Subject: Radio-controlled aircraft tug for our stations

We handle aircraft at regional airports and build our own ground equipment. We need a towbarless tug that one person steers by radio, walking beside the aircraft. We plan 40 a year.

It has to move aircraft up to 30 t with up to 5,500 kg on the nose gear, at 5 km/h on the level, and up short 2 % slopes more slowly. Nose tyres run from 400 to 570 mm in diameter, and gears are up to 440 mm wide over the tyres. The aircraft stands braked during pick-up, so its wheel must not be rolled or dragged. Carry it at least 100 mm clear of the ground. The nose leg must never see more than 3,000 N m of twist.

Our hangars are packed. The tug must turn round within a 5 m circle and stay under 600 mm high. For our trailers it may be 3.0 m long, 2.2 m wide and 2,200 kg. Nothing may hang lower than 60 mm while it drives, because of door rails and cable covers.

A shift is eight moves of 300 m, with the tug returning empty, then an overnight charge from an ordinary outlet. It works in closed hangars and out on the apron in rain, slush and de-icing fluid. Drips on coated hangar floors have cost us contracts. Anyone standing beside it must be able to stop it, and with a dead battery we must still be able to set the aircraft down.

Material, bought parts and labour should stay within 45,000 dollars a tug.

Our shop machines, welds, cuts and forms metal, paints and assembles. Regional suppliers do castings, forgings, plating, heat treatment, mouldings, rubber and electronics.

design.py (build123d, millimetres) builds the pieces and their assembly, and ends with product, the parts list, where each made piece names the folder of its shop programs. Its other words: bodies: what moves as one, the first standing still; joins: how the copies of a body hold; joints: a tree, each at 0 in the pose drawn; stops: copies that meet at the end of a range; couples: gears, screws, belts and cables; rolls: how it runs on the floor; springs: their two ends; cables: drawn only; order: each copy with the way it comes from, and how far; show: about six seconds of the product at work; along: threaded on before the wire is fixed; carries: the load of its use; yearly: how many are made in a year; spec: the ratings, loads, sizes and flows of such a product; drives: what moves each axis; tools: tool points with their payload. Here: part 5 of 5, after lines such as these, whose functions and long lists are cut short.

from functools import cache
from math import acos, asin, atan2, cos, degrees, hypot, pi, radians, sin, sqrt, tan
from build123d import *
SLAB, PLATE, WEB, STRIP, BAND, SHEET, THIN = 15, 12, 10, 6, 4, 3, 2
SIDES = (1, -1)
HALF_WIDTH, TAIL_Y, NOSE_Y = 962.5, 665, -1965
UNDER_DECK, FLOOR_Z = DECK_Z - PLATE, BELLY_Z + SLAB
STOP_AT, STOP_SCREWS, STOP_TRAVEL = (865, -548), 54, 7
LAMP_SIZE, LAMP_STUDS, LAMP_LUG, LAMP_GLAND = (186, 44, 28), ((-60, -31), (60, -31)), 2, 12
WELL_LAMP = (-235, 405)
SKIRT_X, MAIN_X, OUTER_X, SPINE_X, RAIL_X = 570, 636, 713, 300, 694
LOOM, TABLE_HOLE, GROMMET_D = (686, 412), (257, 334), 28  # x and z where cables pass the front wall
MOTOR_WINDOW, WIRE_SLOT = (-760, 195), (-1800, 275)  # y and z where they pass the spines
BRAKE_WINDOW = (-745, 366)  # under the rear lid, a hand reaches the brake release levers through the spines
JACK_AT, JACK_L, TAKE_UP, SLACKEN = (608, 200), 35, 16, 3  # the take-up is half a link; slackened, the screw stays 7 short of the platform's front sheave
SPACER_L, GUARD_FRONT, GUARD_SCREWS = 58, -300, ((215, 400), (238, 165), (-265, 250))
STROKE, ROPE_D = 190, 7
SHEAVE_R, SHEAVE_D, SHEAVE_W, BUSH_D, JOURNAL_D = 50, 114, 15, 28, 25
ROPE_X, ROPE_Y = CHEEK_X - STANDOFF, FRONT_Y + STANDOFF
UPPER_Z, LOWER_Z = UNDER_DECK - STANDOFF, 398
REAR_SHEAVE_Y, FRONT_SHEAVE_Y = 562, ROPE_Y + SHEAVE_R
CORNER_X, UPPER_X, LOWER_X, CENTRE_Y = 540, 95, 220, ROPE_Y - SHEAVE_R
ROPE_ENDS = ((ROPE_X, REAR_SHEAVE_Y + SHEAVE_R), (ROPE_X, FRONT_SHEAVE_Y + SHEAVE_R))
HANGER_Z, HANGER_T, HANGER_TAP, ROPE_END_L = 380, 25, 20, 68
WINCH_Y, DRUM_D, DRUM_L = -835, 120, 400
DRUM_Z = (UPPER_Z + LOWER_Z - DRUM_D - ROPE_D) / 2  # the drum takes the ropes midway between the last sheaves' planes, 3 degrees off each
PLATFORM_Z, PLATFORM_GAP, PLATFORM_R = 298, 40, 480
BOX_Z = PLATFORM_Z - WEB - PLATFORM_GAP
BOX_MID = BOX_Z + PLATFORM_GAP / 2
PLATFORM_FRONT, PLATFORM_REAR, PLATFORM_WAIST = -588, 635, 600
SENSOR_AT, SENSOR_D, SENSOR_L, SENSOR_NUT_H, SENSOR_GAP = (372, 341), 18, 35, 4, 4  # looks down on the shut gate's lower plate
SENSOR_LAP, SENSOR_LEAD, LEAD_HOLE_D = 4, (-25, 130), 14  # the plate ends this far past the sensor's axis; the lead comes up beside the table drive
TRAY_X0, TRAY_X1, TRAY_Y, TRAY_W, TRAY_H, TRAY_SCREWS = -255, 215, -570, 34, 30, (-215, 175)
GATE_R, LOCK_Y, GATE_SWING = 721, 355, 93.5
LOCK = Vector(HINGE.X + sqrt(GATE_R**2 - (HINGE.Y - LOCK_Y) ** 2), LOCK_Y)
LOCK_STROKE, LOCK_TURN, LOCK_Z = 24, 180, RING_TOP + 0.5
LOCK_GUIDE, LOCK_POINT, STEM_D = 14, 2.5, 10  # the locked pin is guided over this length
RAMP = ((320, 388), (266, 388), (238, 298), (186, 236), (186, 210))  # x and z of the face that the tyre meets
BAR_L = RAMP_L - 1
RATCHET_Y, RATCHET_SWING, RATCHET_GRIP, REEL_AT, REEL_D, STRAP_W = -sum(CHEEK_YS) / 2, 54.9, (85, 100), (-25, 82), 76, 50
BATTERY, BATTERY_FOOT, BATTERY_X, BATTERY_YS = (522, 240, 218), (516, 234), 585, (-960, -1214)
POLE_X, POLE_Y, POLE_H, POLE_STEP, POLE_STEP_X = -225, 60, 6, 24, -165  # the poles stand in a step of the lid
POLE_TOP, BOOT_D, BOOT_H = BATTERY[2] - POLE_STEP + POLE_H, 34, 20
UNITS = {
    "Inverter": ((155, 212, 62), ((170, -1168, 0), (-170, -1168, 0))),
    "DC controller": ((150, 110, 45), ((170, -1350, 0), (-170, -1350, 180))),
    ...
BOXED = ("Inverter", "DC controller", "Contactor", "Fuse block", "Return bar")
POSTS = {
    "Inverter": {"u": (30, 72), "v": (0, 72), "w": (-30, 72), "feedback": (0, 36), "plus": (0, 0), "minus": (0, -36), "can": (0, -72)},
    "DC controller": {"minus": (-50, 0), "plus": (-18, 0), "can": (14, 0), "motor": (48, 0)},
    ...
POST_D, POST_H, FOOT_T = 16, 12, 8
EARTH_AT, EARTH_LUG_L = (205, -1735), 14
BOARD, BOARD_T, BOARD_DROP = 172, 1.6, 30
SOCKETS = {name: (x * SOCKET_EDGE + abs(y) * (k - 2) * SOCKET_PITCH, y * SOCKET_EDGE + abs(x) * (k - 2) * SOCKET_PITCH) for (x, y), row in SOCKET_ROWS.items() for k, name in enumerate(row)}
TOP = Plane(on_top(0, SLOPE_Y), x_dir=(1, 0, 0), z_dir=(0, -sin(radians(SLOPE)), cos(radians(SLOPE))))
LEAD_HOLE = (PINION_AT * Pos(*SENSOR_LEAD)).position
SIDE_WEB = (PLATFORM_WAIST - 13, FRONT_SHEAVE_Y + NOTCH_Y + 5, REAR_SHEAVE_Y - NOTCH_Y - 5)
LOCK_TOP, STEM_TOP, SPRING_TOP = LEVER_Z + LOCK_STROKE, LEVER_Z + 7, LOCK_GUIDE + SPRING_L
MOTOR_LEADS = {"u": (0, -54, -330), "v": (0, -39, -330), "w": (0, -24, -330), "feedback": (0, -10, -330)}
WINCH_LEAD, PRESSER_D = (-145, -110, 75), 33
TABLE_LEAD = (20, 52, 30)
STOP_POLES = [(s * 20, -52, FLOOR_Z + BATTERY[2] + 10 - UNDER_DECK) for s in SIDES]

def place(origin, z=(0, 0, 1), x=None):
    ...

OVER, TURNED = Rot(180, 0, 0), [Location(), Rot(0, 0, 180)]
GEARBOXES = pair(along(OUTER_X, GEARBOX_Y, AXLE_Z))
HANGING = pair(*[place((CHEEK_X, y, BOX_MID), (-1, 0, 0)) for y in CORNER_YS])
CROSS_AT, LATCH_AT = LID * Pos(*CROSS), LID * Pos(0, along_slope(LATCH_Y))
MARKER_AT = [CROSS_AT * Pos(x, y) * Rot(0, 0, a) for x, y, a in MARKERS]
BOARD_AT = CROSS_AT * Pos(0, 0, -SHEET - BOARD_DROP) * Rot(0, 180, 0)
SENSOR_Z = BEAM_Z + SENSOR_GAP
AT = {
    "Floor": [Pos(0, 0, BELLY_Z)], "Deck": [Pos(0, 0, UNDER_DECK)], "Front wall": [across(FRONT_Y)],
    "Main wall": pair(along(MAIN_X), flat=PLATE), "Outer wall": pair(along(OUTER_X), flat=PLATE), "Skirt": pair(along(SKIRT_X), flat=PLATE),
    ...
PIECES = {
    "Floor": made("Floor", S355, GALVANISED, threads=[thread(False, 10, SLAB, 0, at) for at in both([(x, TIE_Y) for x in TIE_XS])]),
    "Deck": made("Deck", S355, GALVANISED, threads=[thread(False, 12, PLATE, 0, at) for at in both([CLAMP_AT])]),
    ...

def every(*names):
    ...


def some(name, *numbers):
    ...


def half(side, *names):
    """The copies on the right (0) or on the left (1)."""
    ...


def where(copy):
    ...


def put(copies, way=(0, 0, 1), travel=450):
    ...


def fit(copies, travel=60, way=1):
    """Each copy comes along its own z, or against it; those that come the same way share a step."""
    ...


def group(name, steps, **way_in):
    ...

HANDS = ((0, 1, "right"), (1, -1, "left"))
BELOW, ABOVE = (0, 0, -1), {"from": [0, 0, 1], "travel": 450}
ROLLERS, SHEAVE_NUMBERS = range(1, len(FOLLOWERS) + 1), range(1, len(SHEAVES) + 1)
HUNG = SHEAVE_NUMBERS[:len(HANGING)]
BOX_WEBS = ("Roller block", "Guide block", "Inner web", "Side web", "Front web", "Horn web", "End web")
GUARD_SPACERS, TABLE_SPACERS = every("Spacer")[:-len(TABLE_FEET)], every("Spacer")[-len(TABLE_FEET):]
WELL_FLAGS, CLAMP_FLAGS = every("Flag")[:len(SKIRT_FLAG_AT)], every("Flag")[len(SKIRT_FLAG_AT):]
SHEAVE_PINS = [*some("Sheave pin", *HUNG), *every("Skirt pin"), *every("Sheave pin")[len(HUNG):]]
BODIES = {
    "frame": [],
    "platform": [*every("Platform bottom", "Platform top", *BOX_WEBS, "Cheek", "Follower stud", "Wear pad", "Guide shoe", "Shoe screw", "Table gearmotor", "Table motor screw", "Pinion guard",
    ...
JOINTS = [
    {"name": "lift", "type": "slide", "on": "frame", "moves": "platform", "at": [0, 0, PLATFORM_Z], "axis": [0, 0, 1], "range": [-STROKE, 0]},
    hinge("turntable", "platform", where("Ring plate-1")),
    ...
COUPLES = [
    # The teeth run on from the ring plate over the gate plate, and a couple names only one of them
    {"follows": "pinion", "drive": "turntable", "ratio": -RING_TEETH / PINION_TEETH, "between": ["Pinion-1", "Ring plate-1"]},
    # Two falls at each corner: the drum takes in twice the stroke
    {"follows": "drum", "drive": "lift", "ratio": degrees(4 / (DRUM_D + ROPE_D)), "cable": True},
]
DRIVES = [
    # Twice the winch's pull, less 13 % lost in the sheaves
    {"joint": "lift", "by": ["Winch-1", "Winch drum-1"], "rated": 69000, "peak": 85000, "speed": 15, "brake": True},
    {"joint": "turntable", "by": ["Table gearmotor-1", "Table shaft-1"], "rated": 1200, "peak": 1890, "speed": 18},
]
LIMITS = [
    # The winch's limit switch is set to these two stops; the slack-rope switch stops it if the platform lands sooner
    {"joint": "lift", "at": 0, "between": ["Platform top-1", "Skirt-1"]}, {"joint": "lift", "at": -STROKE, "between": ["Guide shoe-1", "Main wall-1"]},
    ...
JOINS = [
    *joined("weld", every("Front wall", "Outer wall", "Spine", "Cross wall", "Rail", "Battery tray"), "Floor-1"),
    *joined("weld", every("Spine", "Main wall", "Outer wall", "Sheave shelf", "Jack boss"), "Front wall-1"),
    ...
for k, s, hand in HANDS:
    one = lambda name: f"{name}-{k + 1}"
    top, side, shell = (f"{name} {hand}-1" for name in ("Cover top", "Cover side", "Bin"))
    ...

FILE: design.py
def sheave_steps(k):
    """On the platform and behind the winch, a sheave goes in on its pin; the others are held in place while the pin is screwed in."""
    at, pin = where(f"Sheave boss-{k}"), [SHEAVE_PINS[k - 1]]
    bench, unscrew = [*put([f"Sheave-{k}"]), *fit([f"Sheave bush-{k}"], 30)], list(at.z_dir * (PLATE + WEB + 0.3))
    if k in HUNG:
        return group(f"sheave {k}", bench + fit(pin), path=[unscrew, [0, 0, 150]])
    if abs(at.origin.X) < SPINE_X:
        return group(f"sheave {k}", bench + fit(pin), path=[unscrew, [0, -100, 0], [0, 0, 200]])
    if at.z_dir.Z:
        return [*group(f"sheave {k}", bench, path=[[-100 if at.origin.X > 0 else 100, 100, 0], [0, 0, -450]]), *fit(pin, 450)]
    return [*group(f"sheave {k}", bench, **{"from": BELOW, "travel": 450}), {"put": pin, "path": [list(at.z_dir * 93), [0, 250, 0] if at.z_dir.X else [0, 0, -450]]}]


def rope_steps(k):
    return group(f"rope {k}", [*put([f"Rope end-{k}"]), *put([f"Rope nut-{k}"], travel=30)], **{"from": BELOW, "travel": 450})


def drive_steps(k, s, hand):
    out, mine = (s, 0, 0), lambda *names: half(k, *names)
    # Both cups are pressed into the hub on the bench; the seal shuts the inner cone in, and the outer cone follows on the axle
    hub = [*put(mine("Hub")), *put(mine("Outer cup"), out, 80), *fit(mine("Inner cup", "Inner cone"), 60, -1), *fit(mine("Hub seal"), 30, -1), *fit(mine("Wheel sprocket"), 40, -1), *fit(mine("Sprocket screw")), *fit(mine("Wheel stud"))]
    motor = [*put(mine("Gearmotor", "Output shaft")), *put(mine("Motor key"), travel=30)]
    return [
        *put(mine("Caster head", "Caster fork", "Caster wheel"), BELOW), *fit(mine("Caster bolt"), 30),
        *fit(mine("Stub axle"), 130), *fit(mine("Axle washer"), 20), *fit(mine("Axle bolt")),
        *group(f"{hand} hub", hub, **{"from": out, "travel": 220}), *put(mine("Outer cone"), out, 80), *fit(mine("Shaft nut")), *fit(mine("Hub cap"), 30),
        *group(f"{hand} gearmotor", motor, **ABOVE), *fit(mine("Gearbox washer"), 20), *fit(mine("Gearbox bolt"), 50), *fit(mine("Motor sprocket")), *fit(mine("Sprocket set screw"), 20),
        {"put": mine("Chain"), "in_place": "opened"}, *fit(mine("Jack screw"), JACK_L + 10),
        *fit([copy for copy in GUARD_SPACERS if s * where(copy).origin.X > 0], 80), *put([f"Guard {hand}-1"], out, 200), *fit(mine("Guard bolt")[:len(GUARD_SCREWS)], 70),
        *group(f"{hand} wheel", [*put(mine("Rim")), *fit(mine("Tyre"), 170)], **{"from": out, "travel": 200}), *fit(mine("Wheel nut")),
    ]


def lamp_steps(number):
    studs = (2 * number - 1, 2 * number)
    return [*fit(some("Lamp stud", *studs), 20, -1), *fit([f"Work lamp-{number}"], 45, -1), *fit(some("Lamp nut", *studs), 20)]


def cover_steps(k, s, hand):
    out, mine = (s, 0, 0), lambda *names: half(k, *names)
    shell = [*put([f"Bin {hand}-1"]), *put([f"Bin liner {hand}-1"], (-s, -1, 0), 200), *lamp_steps(3 + k), *put(mine("Bin reflector"), out, 20), *put(mine("Tail reflector"), (0, 1, 0), 20)]
    cover = [*put([f"Cover top {hand}-1"]), *put([f"Cover side {hand}-1"], out, 200), *lamp_steps(1 + k), *put(mine("Side reflector"), out, 20), *put(mine("Flank reflector"), out, 20), *put(mine("Nose reflector"), (0, -1, 0), 20),
             *put(mine("Pole guard"), -TOP.z_dir, 20)]
    return [*group(f"{hand} bin", shell, **{"from": [0, 1, 0], "travel": 450}), *fit(mine("Bin screw"), 30), *put(mine("Grip strip"), travel=60), *fit(mine("Clamp stud")),
            *group(f"{hand} cover", cover, **ABOVE), *put(mine("Cover clamp"), travel=40), *put([*mine("Clamp washer"), CLAMP_FLAGS[k]], travel=40), *fit(mine("Clamp nut", "Clamp bolt")),
            *fit(mine("Eye washer"), 20), *fit(mine("Eye bolt"))]


def ramp_steps(k, s, hand):
    """The ramp is lowered against its packer and bolted down; then the bar goes through cheeks and ratchet."""
    ramp = [*put(half(k, "Ramp")), *put(half(k, "Ramp cheek", "Ramp rib"), (s, 0, -1), 100), *put(half(k, "Ramp foot"), (s, 0, -1), 100)]
    return [*put(half(k, "Ramp packer"), (-s, 0, 0), 40), *group(f"{hand} ramp", ramp, **ABOVE), *fit(half(k, "Ramp washer"), 20), *fit(half(k, "Ramp bolt")), *put(half(k, "Ratchet", "Strap reel"), (s, 0, 2), 200),
            *put(half(k, "Cross bar"), (0, -1, 0), BAR_L + 20), *put(half(k, "Bar washer"), travel=60), *fit(half(k, "Bar bolt"), 30)]


def lid_steps(name, number, *more):
    handles = [*fit(some("Handle", 2 * number - 1, 2 * number)), *fit(some("Handle screw", *range(4 * number - 3, 4 * number + 1)), 20)]
    return group(name.lower(), [*put([f"{name}-1"]), *handles, *more], **{"from": list(TOP.z_dir), "travel": 300})


FRAME = [
    *put(every("Floor")), *put(every("Front wall")), *fit(every("Jack boss"), 20), *put(every("Battery tray")), *put(every("Spine")), *put(every("Cross wall")), *put(every("Rail")), *put(every("Caster plate")), *put(every("Wheel housing")),
    *put(every("Sheave shelf")), *put(every("Latch bar")), *put(every("Ledge")), *put(every("Eye lug")), *put(every("Outer wall")), *put(every("Chain skid"), BELOW),
    *put(every("Arm floor")), *put(every("Main wall")), *fit(every("Axle sleeve"), 130), *put(every("Bin shelf")),
    *put(every("Deck")), *fit(some("Rope keeper", 9, 11), 450), *put(every("Skirt"), BELOW), *fit(every("Sheave boss")[len(HUNG):], 20),
    *fit(some("Rope keeper", 5, 6, 7, 8), 20), *put(some("Rope keeper", 10, 12, 13, 14), (0, 1, 0), 200), *put(every("Rope hanger"), BELOW),
]
GATE = [*put(every("Gate plate")), *put(every("Gate track", "Gate beam", "Gate post", "Gate bracket"), BELOW, 100), *put(every("Gate lower plate"), BELOW, 50), *fit(every("Gate bush"), 30), *put(every("Gate top", "Handle plate"), travel=30),
        *fit(every("Top screw", "Slot screw", "Gate handle")), *fit(half(0, "Beam pad"), 30), *fit(half(0, "Pad screw"), 30)]
RING = [*put(every("Ring plate")), *put(every("Ring track", "Side beam"), BELOW, 100), *put(every("Front beam"), BELOW, 100), *put(every("Beam corner"), BELOW, 100), *fit(every("Packer dowel"), 30),
        *fit(half(1, "Beam pad"), 30), *fit(half(1, "Pad screw"), 30)]
LOCK_UNIT = [*put(every("Lock sleeve")), *fit(every("Lock spring"), 70, -1), *fit(every("Lock pin"), 80, -1), *fit(every("Lock lever"), 30), *fit(every("Lock nut"), 60, -1)]
TABLE_MOTOR = [*put(every("Table gearmotor", "Table shaft")), *put(every("Pinion guard"), BELOW, 60), *put(every("Pinion key"), where("Pinion-1").x_dir, 30), *put(every("Pinion"), BELOW, 50), *fit(every("Pinion set screw"), 20)]
PLATFORM = [
    *put(every("Platform bottom")), *put(every(*BOX_WEBS[:2])), *put(every(*BOX_WEBS[2:])), *put(every("Platform top")), *put(every("Cheek", "Side plate")), *fit(some("Sheave boss", *HUNG) + some("Rope keeper", *HUNG), 20),
    *put(every("Hold-down pad"), BELOW, 30), *put(every("Cable tray"), travel=50), *fit(every("Tray screw", "Horn eye", "Lead grommet")),
    *put(every("Eccentric sleeve", "Gate sensor"), BELOW, 80), *fit(every("Sensor nut"), 20),
    *(step for k in HUNG for step in sheave_steps(k)),
    *(step for k in ROLLERS for step in fit([f"Follower stud-{k}", f"Follower roller-{k}"], 90)),
    *group("ring", RING, **ABOVE), *group("gate", GATE, **{"from": [0, 1, 0], "travel": 400}),
    *put(every("Ring cap")), *fit(every("Cap screw", "Cap bolt", "Hinge pin")), *fit(every("Hinge set screw"), 25), *group("lock", LOCK_UNIT, **ABOVE),
    *(step for hand in HANDS for step in ramp_steps(*hand)),
    *group("lower plate", [*put(every("Ring lower plate")), *put(every("Pivot lug"), BELOW, 30)], **{"from": BELOW, "travel": 100}), *fit(every("Lower screw"), 30), *put(every("Lower dowel"), BELOW, 60),
    *fit(TABLE_SPACERS, 80), *group("table motor", TABLE_MOTOR, **ABOVE), *fit(every("Table motor screw"), 90),
]
CONTROLS = [*put(every("Control box")), *put(every("Control plate"), travel=120), *put(every(*BOXED), travel=150), *fit(every("Unit screw")[:2 * len(every(*BOXED))], 30)]
# Ropes are reeved once the platform is in, and cables are laid and tied before the covers go on; neither has a step
ORDER = [
    *FRAME, *(step for k in SHEAVE_NUMBERS[len(HANGING):][::-1] for step in sheave_steps(k)), *(step for k in range(1, 2 * len(ROPE_ENDS) + 1) for step in rope_steps(k)),
    *fit(WELL_FLAGS + every("Pin flag"), 30), *fit(every("Skirt nut"), 30), *fit(every("Skirt bolt"), 30),
    *fit(some("Grommet", 1, 2, 3), 30), *({"put": [f"Grommet-{4 + k}"], "path": [[-25 * s, 0, 0], [0, 0, -400]]} for k, s, _ in HANDS), *fit(every("Slot grommet", "Window grommet"), 30, -1),
    *(step for hand in HANDS for step in drive_steps(*hand)),
    *put(every("Winch", "Winch drum")), *fit(every("Winch bolt"), 40),
    *fit(some("Work lamp", 5, 6), 30), *fit(every("Lamp screw"), 50),
    *group("platform", PLATFORM, **{"from": BELOW, "travel": 450}), *put(every("Wear pad"), BELOW), *({"put": some("Guide shoe", 2 * k + 1), "path": [[20 * s, 0, 0], [0, 150, 0]]} for k, s, _ in HANDS),
    *fit(some("Guide shoe", 2, 4), 115), *fit(every("Shoe screw"), 125),
    *(step for k, s, hand in HANDS for step in group(f"{hand} panel", [*put(half(k, "Guard panel")), *put(half(k, "Panel hood"), (s, 0, 0), 60)], **{"from": [s, 0, 0], "travel": 200})
      + fit(half(k, "Guard bolt")[len(GUARD_SCREWS):], 70)),
    *(step for k, _, _ in HANDS for step in put(half(k, "Disconnect", "Disconnect stem"), BELOW)), *fit(every("Disconnect screw"), 30), *fit(every("Stop knob")),
    *group("control box", CONTROLS, **ABOVE), *fit(every("Box screw"), 40),
    *put(every(*(name for name in UNITS if name not in BOXED))), *fit(every("Unit screw")[2 * len(every(*BOXED)):], 350), *fit(every("Earth lug"), 300), *fit(every("Earth screw"), 300),
    *put(every("Nose panel"), (0, -1, 0), 150), *({"put": half(k, "Nose screw"), "path": [[-50 * s, 0, 0], [0, 80, 0], [0, 0, 300]]} for k, s, _ in HANDS), *put(every("Cushion"), travel=30),
    *put(every("Battery packing")), *fit(every("Battery rod"), 40), *put(every("Battery")), *put(every("Battery clamp"), travel=60), *fit(every("Battery nut")), *fit(every("Pole terminal"), 30),
    *(step for hand in HANDS for step in cover_steps(*hand)),
    *lid_steps("Front lid", 3, *fit(every("Latch", "Latch spindle"), 40), *fit(every("Latch nut"), 30), *fit(every("Latch cam"), 20, -1), *fit(every("Cam screw"), 20)),
    *lid_steps("Middle lid", 2, *fit(every("Marker base", "Amber lens", "Red lens", "Clear lens", "Antenna"), 30), *fit(every("Marker nut", "Antenna nut"), 20), *fit(every("Standoff"), 20),
               *fit(some("Board screw", 1, 2, 3, 4), 20), *fit(every("Control board"), 20), *fit(some("Board screw", 5, 6, 7, 8), 20), *fit(some("Seam seal", 1), 20, -1), *fit(some("Seam seal", 2), 20)),
    *lid_steps("Rear lid", 1, *fit(every("Lid plug"), 20)),
]


def rope(points):
    return {"d": ROPE_D, "finish": "zinc steel", "through": [[body, list(at), list(way)] for body, at, way in points]}


def ropes(s):
    """The two ropes of one side: from the deck, round a corner of the platform, over the fixed sheaves to the drum."""
    # Each has three dead turns on the drum and one more for the stroke; three quarters of a turn are drawn
    r, down, rise, ahead, inward = SHEAVE_R, (0, 0, -1), (0, 0, 1), (0, -1, 0), (-s, 0, 0)
    x, coil = s * ROPE_X, (DRUM_D + ROPE_D) / 2
    fall = lambda y: [("frame", (x, y + r, HANGER_Z - ROPE_END_L), down), ("platform", (x, y + r, BOX_MID), down), ("platform", (x, y, BOX_MID - r), ahead), ("platform", (x, y - r, BOX_MID), rise)]
    drum = lambda at, z: [("frame", (s * at, ROPE_Y, z), inward), ("frame", (s * (at - r), CENTRE_Y, z), ahead), ("frame", (s * (at - r), WINCH_Y, DRUM_Z + coil), ahead),
                          ("frame", (s * (at - r - 2), WINCH_Y - coil, DRUM_Z), down), ("frame", (s * (at - r - 4), WINCH_Y, DRUM_Z - coil), (0, 1, 0)), ("drum", (s * (at - r - 6), WINCH_Y + coil, DRUM_Z), rise)]
    rear = [("frame", (x, REAR_SHEAVE_Y - r, UPPER_Z - r), rise), ("frame", (x, REAR_SHEAVE_Y - 2 * r, UPPER_Z), ahead), ("frame", (s * (CORNER_X + r), FRONT_SHEAVE_Y, UPPER_Z), ahead), ("frame", (s * CORNER_X, ROPE_Y, UPPER_Z), inward)]
    front = [("frame", (x, ROPE_Y, LOWER_Z - r), rise), ("frame", (x - s * r, ROPE_Y, LOWER_Z), inward)]
    return [rope(fall(REAR_SHEAVE_Y) + rear + drum(UPPER_X, UPPER_Z)), rope(fall(FRONT_SHEAVE_Y) + front + drum(LOWER_X, LOWER_Z))]


def run(d, points, body="frame"):
    """Points and directions along a line of corners, each rounded to a little over three diameters."""
    points = [Vector(p) for p in points]
    ways = [(b - a).normalized() for a, b in zip(points, points[1:])]
    stations = [(points[0], ways[0])]
    for corner, before, after in zip(points[1:], ways, ways[1:]):
        back = 3.2 * d * tan(radians(before.get_angle(after) / 2))
        stations += [(corner - before * back, before), (corner + after * back, after)]
    return [[body, list(at), list(way)] for at, way in [*stations, (points[-1], ways[-1])]]


def wire(d, colour, *points):
    return {"d": d, "finish": f"{colour} rubber", "through": run(d, points)}


def post(name, terminal, z, copy=0):
    """The top of a unit's terminal, and the corner at height z over it."""
    top = (AT[name][copy] * Pos(*POSTS[name][terminal], UNITS[name][0][2] + POST_H)).position
    return [top, Vector(top.X, top.Y, z)]


def hoop(d, colour, z, start, end, *between):
    return wire(d, colour, *post(*start[:2], z, *start[2:]), *between, *post(*end[:2], z, *end[2:])[::-1])


def lead(at, length):
    """A point on a part, and the corner that far out along its z."""
    return [at.position, (at * Pos(0, 0, length)).position]


def socket(name, length=28):
    return lead(BOARD_AT * Pos(*SOCKETS[name], BOARD_T), length)


POLE_Z, POLE_R, LEAD_Z = FLOOR_Z + POLE_TOP + 9, BOOT_D / 2, UNDER_DECK + STOP_POLES[0][2]
INBOARD = BATTERY_X + POLE_X
POLE_YS = [y + s * POLE_Y for y in BATTERY_YS for s in SIDES]
CHANNEL_X = SPINE_X - 26  # between the winch and each spine
PLUS_Y = BATTERY_YS[0] - 60  # the plus lead passes ahead of the winch, and leaves 50 free round the axis of its crank square


def side_cables(k, s, hand):
    """Battery links, one traction drive and three work lamps."""
    colour, lamp = ("red", "black")[k], lambda n, length: lead(AT["Work lamp"][2 * n + k] * Pos(0, 0, -LAMP_SIZE[2] - LAMP_GLAND) * OVER, length)
    stop_x, stop_y, (nose_y, nose_z), window_z = STOP_AT[0] - STOP_POLES[0][0], STOP_AT[1] + STOP_POLES[0][1], WIRE_SLOT, BRAKE_WINDOW[1] + 26
    cables = [
        wire(15, "black", (s * INBOARD, POLE_YS[1] - POLE_R, POLE_Z), (s * INBOARD, POLE_YS[2] + POLE_R, POLE_Z)),
        wire(15, colour, (s * (INBOARD + POLE_R), POLE_YS[0], POLE_Z), (s * (INBOARD + 46), POLE_YS[0], LEAD_Z), (s * stop_x, POLE_YS[0], LEAD_Z), (s * stop_x, stop_y, LEAD_Z)),
        hoop(12, "red", 276, ("Fuse block", hand), ("Inverter", "plus", k)), hoop(12, "black", 274, ("Return bar", hand), ("Inverter", "minus", k)),
        hoop(12, "red", 258, ("Fuse block", ("table", "winch")[k]), ("DC controller", "plus", k)), hoop(12, "black", 256, ("Return bar", ("table", "winch")[k]), ("DC controller", "minus", k)),
        wire(5, "violet", *socket(f"{hand} drive", 44), *post("Inverter", "can", 296, k)[::-1]),
        wire(5, "violet", *socket(("table drive", "winch drive")[k], 36), (s * 200, -1250, 312), *post("DC controller", "can", 280, k)[::-1]),
    ]
    fuse = post("Main fuse", hand, 0)[0] + (s * POST_D / 2, 0, -4)
    cables.append(wire(15, "black", (s * (INBOARD - POLE_R), POLE_YS[3], POLE_Z), (s * 245, POLE_YS[3], POLE_Z), (s * 232, fuse.Y, 320), (s * 232, fuse.Y, fuse.Z), fuse))
    outer = s * (stop_x + 2 * STOP_POLES[0][0])
    plus = [(SPINE_X + 30, BATTERY_YS[0], LEAD_Z), (SPINE_X - 30, PLUS_Y, LEAD_Z), (POSTS["Contactor"]["in"][0], PLUS_Y, LEAD_Z), *post("Contactor", "in", LEAD_Z)[::-1]]
    inside = plus if s > 0 else [(-100, BATTERY_YS[0], LEAD_Z), (-100, -1120, 297), *post("Return bar", "in", 297)[::-1]]
    cables.append(wire(15, colour, (outer, stop_y, LEAD_Z), (outer, BATTERY_YS[0], LEAD_Z), *inside))
    for n, (core, d) in enumerate((("u", 11), ("v", 11), ("w", 11), ("feedback", 7))):
        start, riser, z = (GEARBOXES[k] * Pos(*MOTOR_LEADS[core])).position, -1005 + 16 * n, 272 + 16 * n
        terminal = core if s > 0 else {"u": "w", "w": "u"}.get(core, core)  # the left motor turns the other way
        cables.append(wire(d, "orange" if d > 7 else "grey", start, (s * CHANNEL_X, start.Y, start.Z), (s * CHANNEL_X, riser, start.Z), (s * CHANNEL_X, riser, z), *post("Inverter", terminal, z, k)[::-1]))
    for name, shift, start in (("well", -4, [lamp(2, 1)[0], (s * (LOOM[0] - 4), *WELL_LAMP)]), ("tail", 4, [*lamp(1, 20), (s * (LOOM[0] + 4), lamp(1, 20)[1].Y, LOOM[1])])):
        x, y = s * (CHANNEL_X - 8 + shift), BRAKE_WINDOW[0] + 61 - shift
        cables.append(wire(5, "grey", *start, (s * (LOOM[0] + shift), y, LOOM[1]), (s * 400, y, LOOM[1]), (s * 345, y, window_z), (x, y, window_z), (x, -880, window_z), (x, -930, 346),
                           (x, -1190 + 3 * shift, 339 + shift), *socket(f"{name} {hand}")[::-1]))
    cables.append(wire(5, "grey", *lamp(0, 18), (s * 520, nose_y, nose_z), (s * 212, nose_y, nose_z), (s * 212, -1440, 304), *socket(f"nose {hand}")[::-1]))
    return cables


def marker_wire(name, at):
    depth = BOARD_DROP + SHEET + BOARD_T + 16
    return wire(3.5, "grey", *socket(name, 16), *lead(at * Pos(0, 0, -13) * OVER, depth - 13)[::-1])


def table_cable():
    """Along the right spine and through the front wall; its slack lies in the tray, and lifts out of it as the platform goes down."""
    (x, z), plug, floor = TABLE_HOLE, AT["Table gearmotor"][0] * place(TABLE_LEAD, (0, 1, 0)), PLATFORM_Z + THIN + 5
    fixed = run(9, [*post("DC controller", "motor", 258), (x, -1200, 258), (x, -780, 258), (x, -690, z), (x, TRAY_Y + 3, z), (x - 45, TRAY_Y + 3, z)])
    moving = run(9, [(90, TRAY_Y, floor), (-150, TRAY_Y, floor), (-240, TRAY_Y + 4, lead(plug, 0)[0].Z), *lead(plug, 60)[::-1]], "platform")
    return {"d": 9, "finish": "orange rubber", "through": [*fixed, *moving]}


def sensor_lead():
    """On the floor of the platform's box section, under the tongues and round the roller blocks, then up to the table drive's terminals."""
    (x, y), floor, side, front = SENSOR_AT, BOX_Z + 2.5, SIDE_WEB[0] - 12, PLATFORM_FRONT + 26
    plug = AT["Table gearmotor"][0] * place((SENSOR_LEAD[0], *TABLE_LEAD[1:]), (0, 1, 0))
    points = [(x, y, SENSOR_Z + SENSOR_L), (x, y, SENSOR_Z + SENSOR_L + 18), (420, 425, floor), (side, 425, floor), (side, -420, floor), (430, front, floor), (-190, front, floor),
              (LEAD_HOLE.X, LEAD_HOLE.Y, floor), (LEAD_HOLE.X, LEAD_HOLE.Y, plug.position.Z), plug.position]
    return {"d": 4, "finish": "black rubber", "through": run(4, points, "platform")}


WINCH_PLUG = Vector(0, WINCH_Y, FLOOR_Z) + WINCH_LEAD
# Rails: 48 V, 200 Ah from four batteries in series (70 mm2), with the 400 A time-delay main fuse in their middle link, one 630 A stop button in the plus and one in the minus lead; either cuts every drive, and the spring brakes close.
#   Traction takes 245 A at rated load; each inverter limits its battery current to 300 A, which gives the peak torque up to 4 km/h, and which the main fuse bears for a minute.
#   Switched 48 V, through the 630 A contactor and the fuse block: two inverters (350 A each), the winch controller (125 A) and the table controller (50 A), each on 35 mm2.
#   Unswitched 48 V, on 10 mm2 from a 50 A fuse on the contactor's stud: the charger (30 A) and the converter (10 A), which makes 24 V, 10 A for the control board (fused at 3 A for controls and contactor, and at 4 A for the lamps).
#   Mains reaches only the charger's fused inlet, under the front lid; its earth goes to the frame on a screw of its own. While it has mains, its inhibit contact holds the receiver's stop relay open.
# Each lead ends in a crimped lug under a rubber boot, or in a sealed and keyed plug, and is tied to the frame beside it; but for those on the batteries, lugs, boots, plugs and ties are left out
# The leads to the middle lid are long enough to stand it up and unplug the board; they are drawn without that slack
# Each inverter: three 25 mm2 cores to its motor, and one cable for encoder, winding sensor and brake.
# Winch controller: one cable for motor (2 x 10 mm2), brake, geared limit switch and slack-rope switch.
# Table controller, limited to 30 A: one cable for motor (2 x 6 mm2), encoder and gate sensor. The encoder reads the output shaft, behind the clutch, so the table's angle is known after a slip or a release.
# Gate sensor: three cores to the table controller's switch input, which reports it over CAN. It is on while the gate is shut, and so locked, with the table at 0, the only angle at which the platform moves.
#   While it is off there, or its lead is broken, the table doesn't turn, the platform doesn't rise, and the wheels only creep.
# Control board, varnished and with sealed sockets: CAN and 24 V to the four controllers, the receiver and the display; the contactor's coil, in series with the receiver's stop relay;
#   three pairs of work lamps, the six marker lamps and the beeper. Each of these and the coil has a self-protected switch, which a buffer drives at 5 V. Supply, contactor, radio, CAN and lamps each have a socket of another size.
# The four ropes are compacted 7 mm hoist rope, 45 kN at break, and carry 7.2 kN each.
CABLES = [
    *ropes(1), *ropes(-1), *(cable for hand in HANDS for cable in side_cables(*hand)),
    wire(3.5, "green", *post("Charger", "earth", 272), *[(EARTH_AT[0] + EARTH_LUG_L, EARTH_AT[1], z) for z in (272, FLOOR_Z + 9)]),
    hoop(14, "red", 294, ("Contactor", "out"), ("Fuse block", "in")), hoop(6, "red", 268, ("Contactor", "in"), ("Fuse block", "direct")),
    hoop(5, "red", 258, ("Fuse block", "aux"), ("Converter", "plus"), (14, -1385, 258)), hoop(5, "black", 240, ("Return bar", "aux"), ("Converter", "minus")),
    hoop(6, "red", 282, ("Fuse block", "charge"), ("Charger", "plus")), hoop(6, "black", 270, ("Return bar", "charge"), ("Charger", "minus")), hoop(5, "grey", 272, ("Charger", "inhibit"), ("Receiver", "inhibit")),
    wire(14, "orange", *post("DC controller", "motor", 264, 1), (-222, -1040, 250), WINCH_PLUG - (0, 45, 0), WINCH_PLUG), table_cable(), sensor_lead(),
    wire(6, "grey", *socket("supply", 36), *post("Converter", "out", 290)[::-1]),
    wire(5, "grey", *socket("contactor", 26), (-30, -1250, 316), *post("Contactor", "coil", 314)[::-1]),
    wire(6, "violet", *socket("radio", 36), *post("Receiver", "can", 300)[::-1]), wire(5, "violet", *socket("display", 36), *post("Display", "can", 300)[::-1]),
    wire(2.8, "black", *lead(CROSS_AT * Pos(0, 0, -14) * OVER, 10), (CROSS_AT * Pos(-40, -105, -24)).position, (-60, -1400, 322), *post("Receiver", "aerial", 280)[::-1]),
    *(marker_wire(name, at) for name, at in zip(("arrow right", "arrow left", "arrow back", "arrow ahead", "status right", "status left"), MARKER_AT)),
]


def ratchets(angle):
    return {f"{hand} ratchet": angle for _, _, hand in HANDS}


NOSE_LOAD_KG = 5500
product = {
    "name": "Radio-controlled aircraft tug",
    "yearly": 40,
    "pieces": PIECES,
    "bodies": BODIES,
    "joins": JOINS,
    "joints": JOINTS,
    "stops": LIMITS,
    "couples": COUPLES,
    "springs": [{"copy": "Lock spring-1", "from": ["turntable", [LOCK.X, LOCK.Y, LOCK_Z + SPRING_TOP]], "to": ["lock", [LOCK.X, LOCK.Y, LOCK_Z + LOCK_GUIDE]]}],
    "drives": DRIVES,
    "tools": [{"on": "Ramp-1", "at": [0, 0, RAMP[2][1]], "payload_kg": NOSE_LOAD_KG}],
    "rolls": {"along": [0, -1, 0], "wheels": [[f"{hand} {joint}", f"{name}-{k + 1}"] for k, _, hand in HANDS for joint, name in (("wheel", "Tyre"), ("caster", "Caster wheel"))]},
    "cables": CABLES,
    "order": ORDER,
    # The tug comes at the nose wheel from its side: the wheel's axle lies along y, and the ramps slide in under the tread, fore and aft of it
    "show": [
        {"move": {"lift": -STROKE, **ratchets(RATCHET_SWING)}, "seconds": 1}, {"move": {"lock": LOCK_TURN}, "seconds": 0.2}, {"move": {"gate": GATE_SWING}, "seconds": 0.6}, {"move": {"lock": 0}, "seconds": 0.2},
        {"move": {"roll": -600}, "seconds": 1}, {"move": {"lock": LOCK_TURN}, "seconds": 0.2}, {"move": {"gate": 0}, "seconds": 0.6}, {"move": {"lock": 0}, "seconds": 0.2},
        {"move": {"lift": 0, **ratchets(0)}, "seconds": 1}, {"light": True, "move": {"turntable": 90}, "seconds": 1}, {"move": {"roll": 600}, "seconds": 1},
    ],
    "carries": [{"on": every("Ramp"), "newtons": 9.81 * NOSE_LOAD_KG}],
    "spec": {"size": [2 * HALF_WIDTH, TAIL_Y - NOSE_Y, None], "grams": 1900000, "volts": 48, "watts": 10000},
}
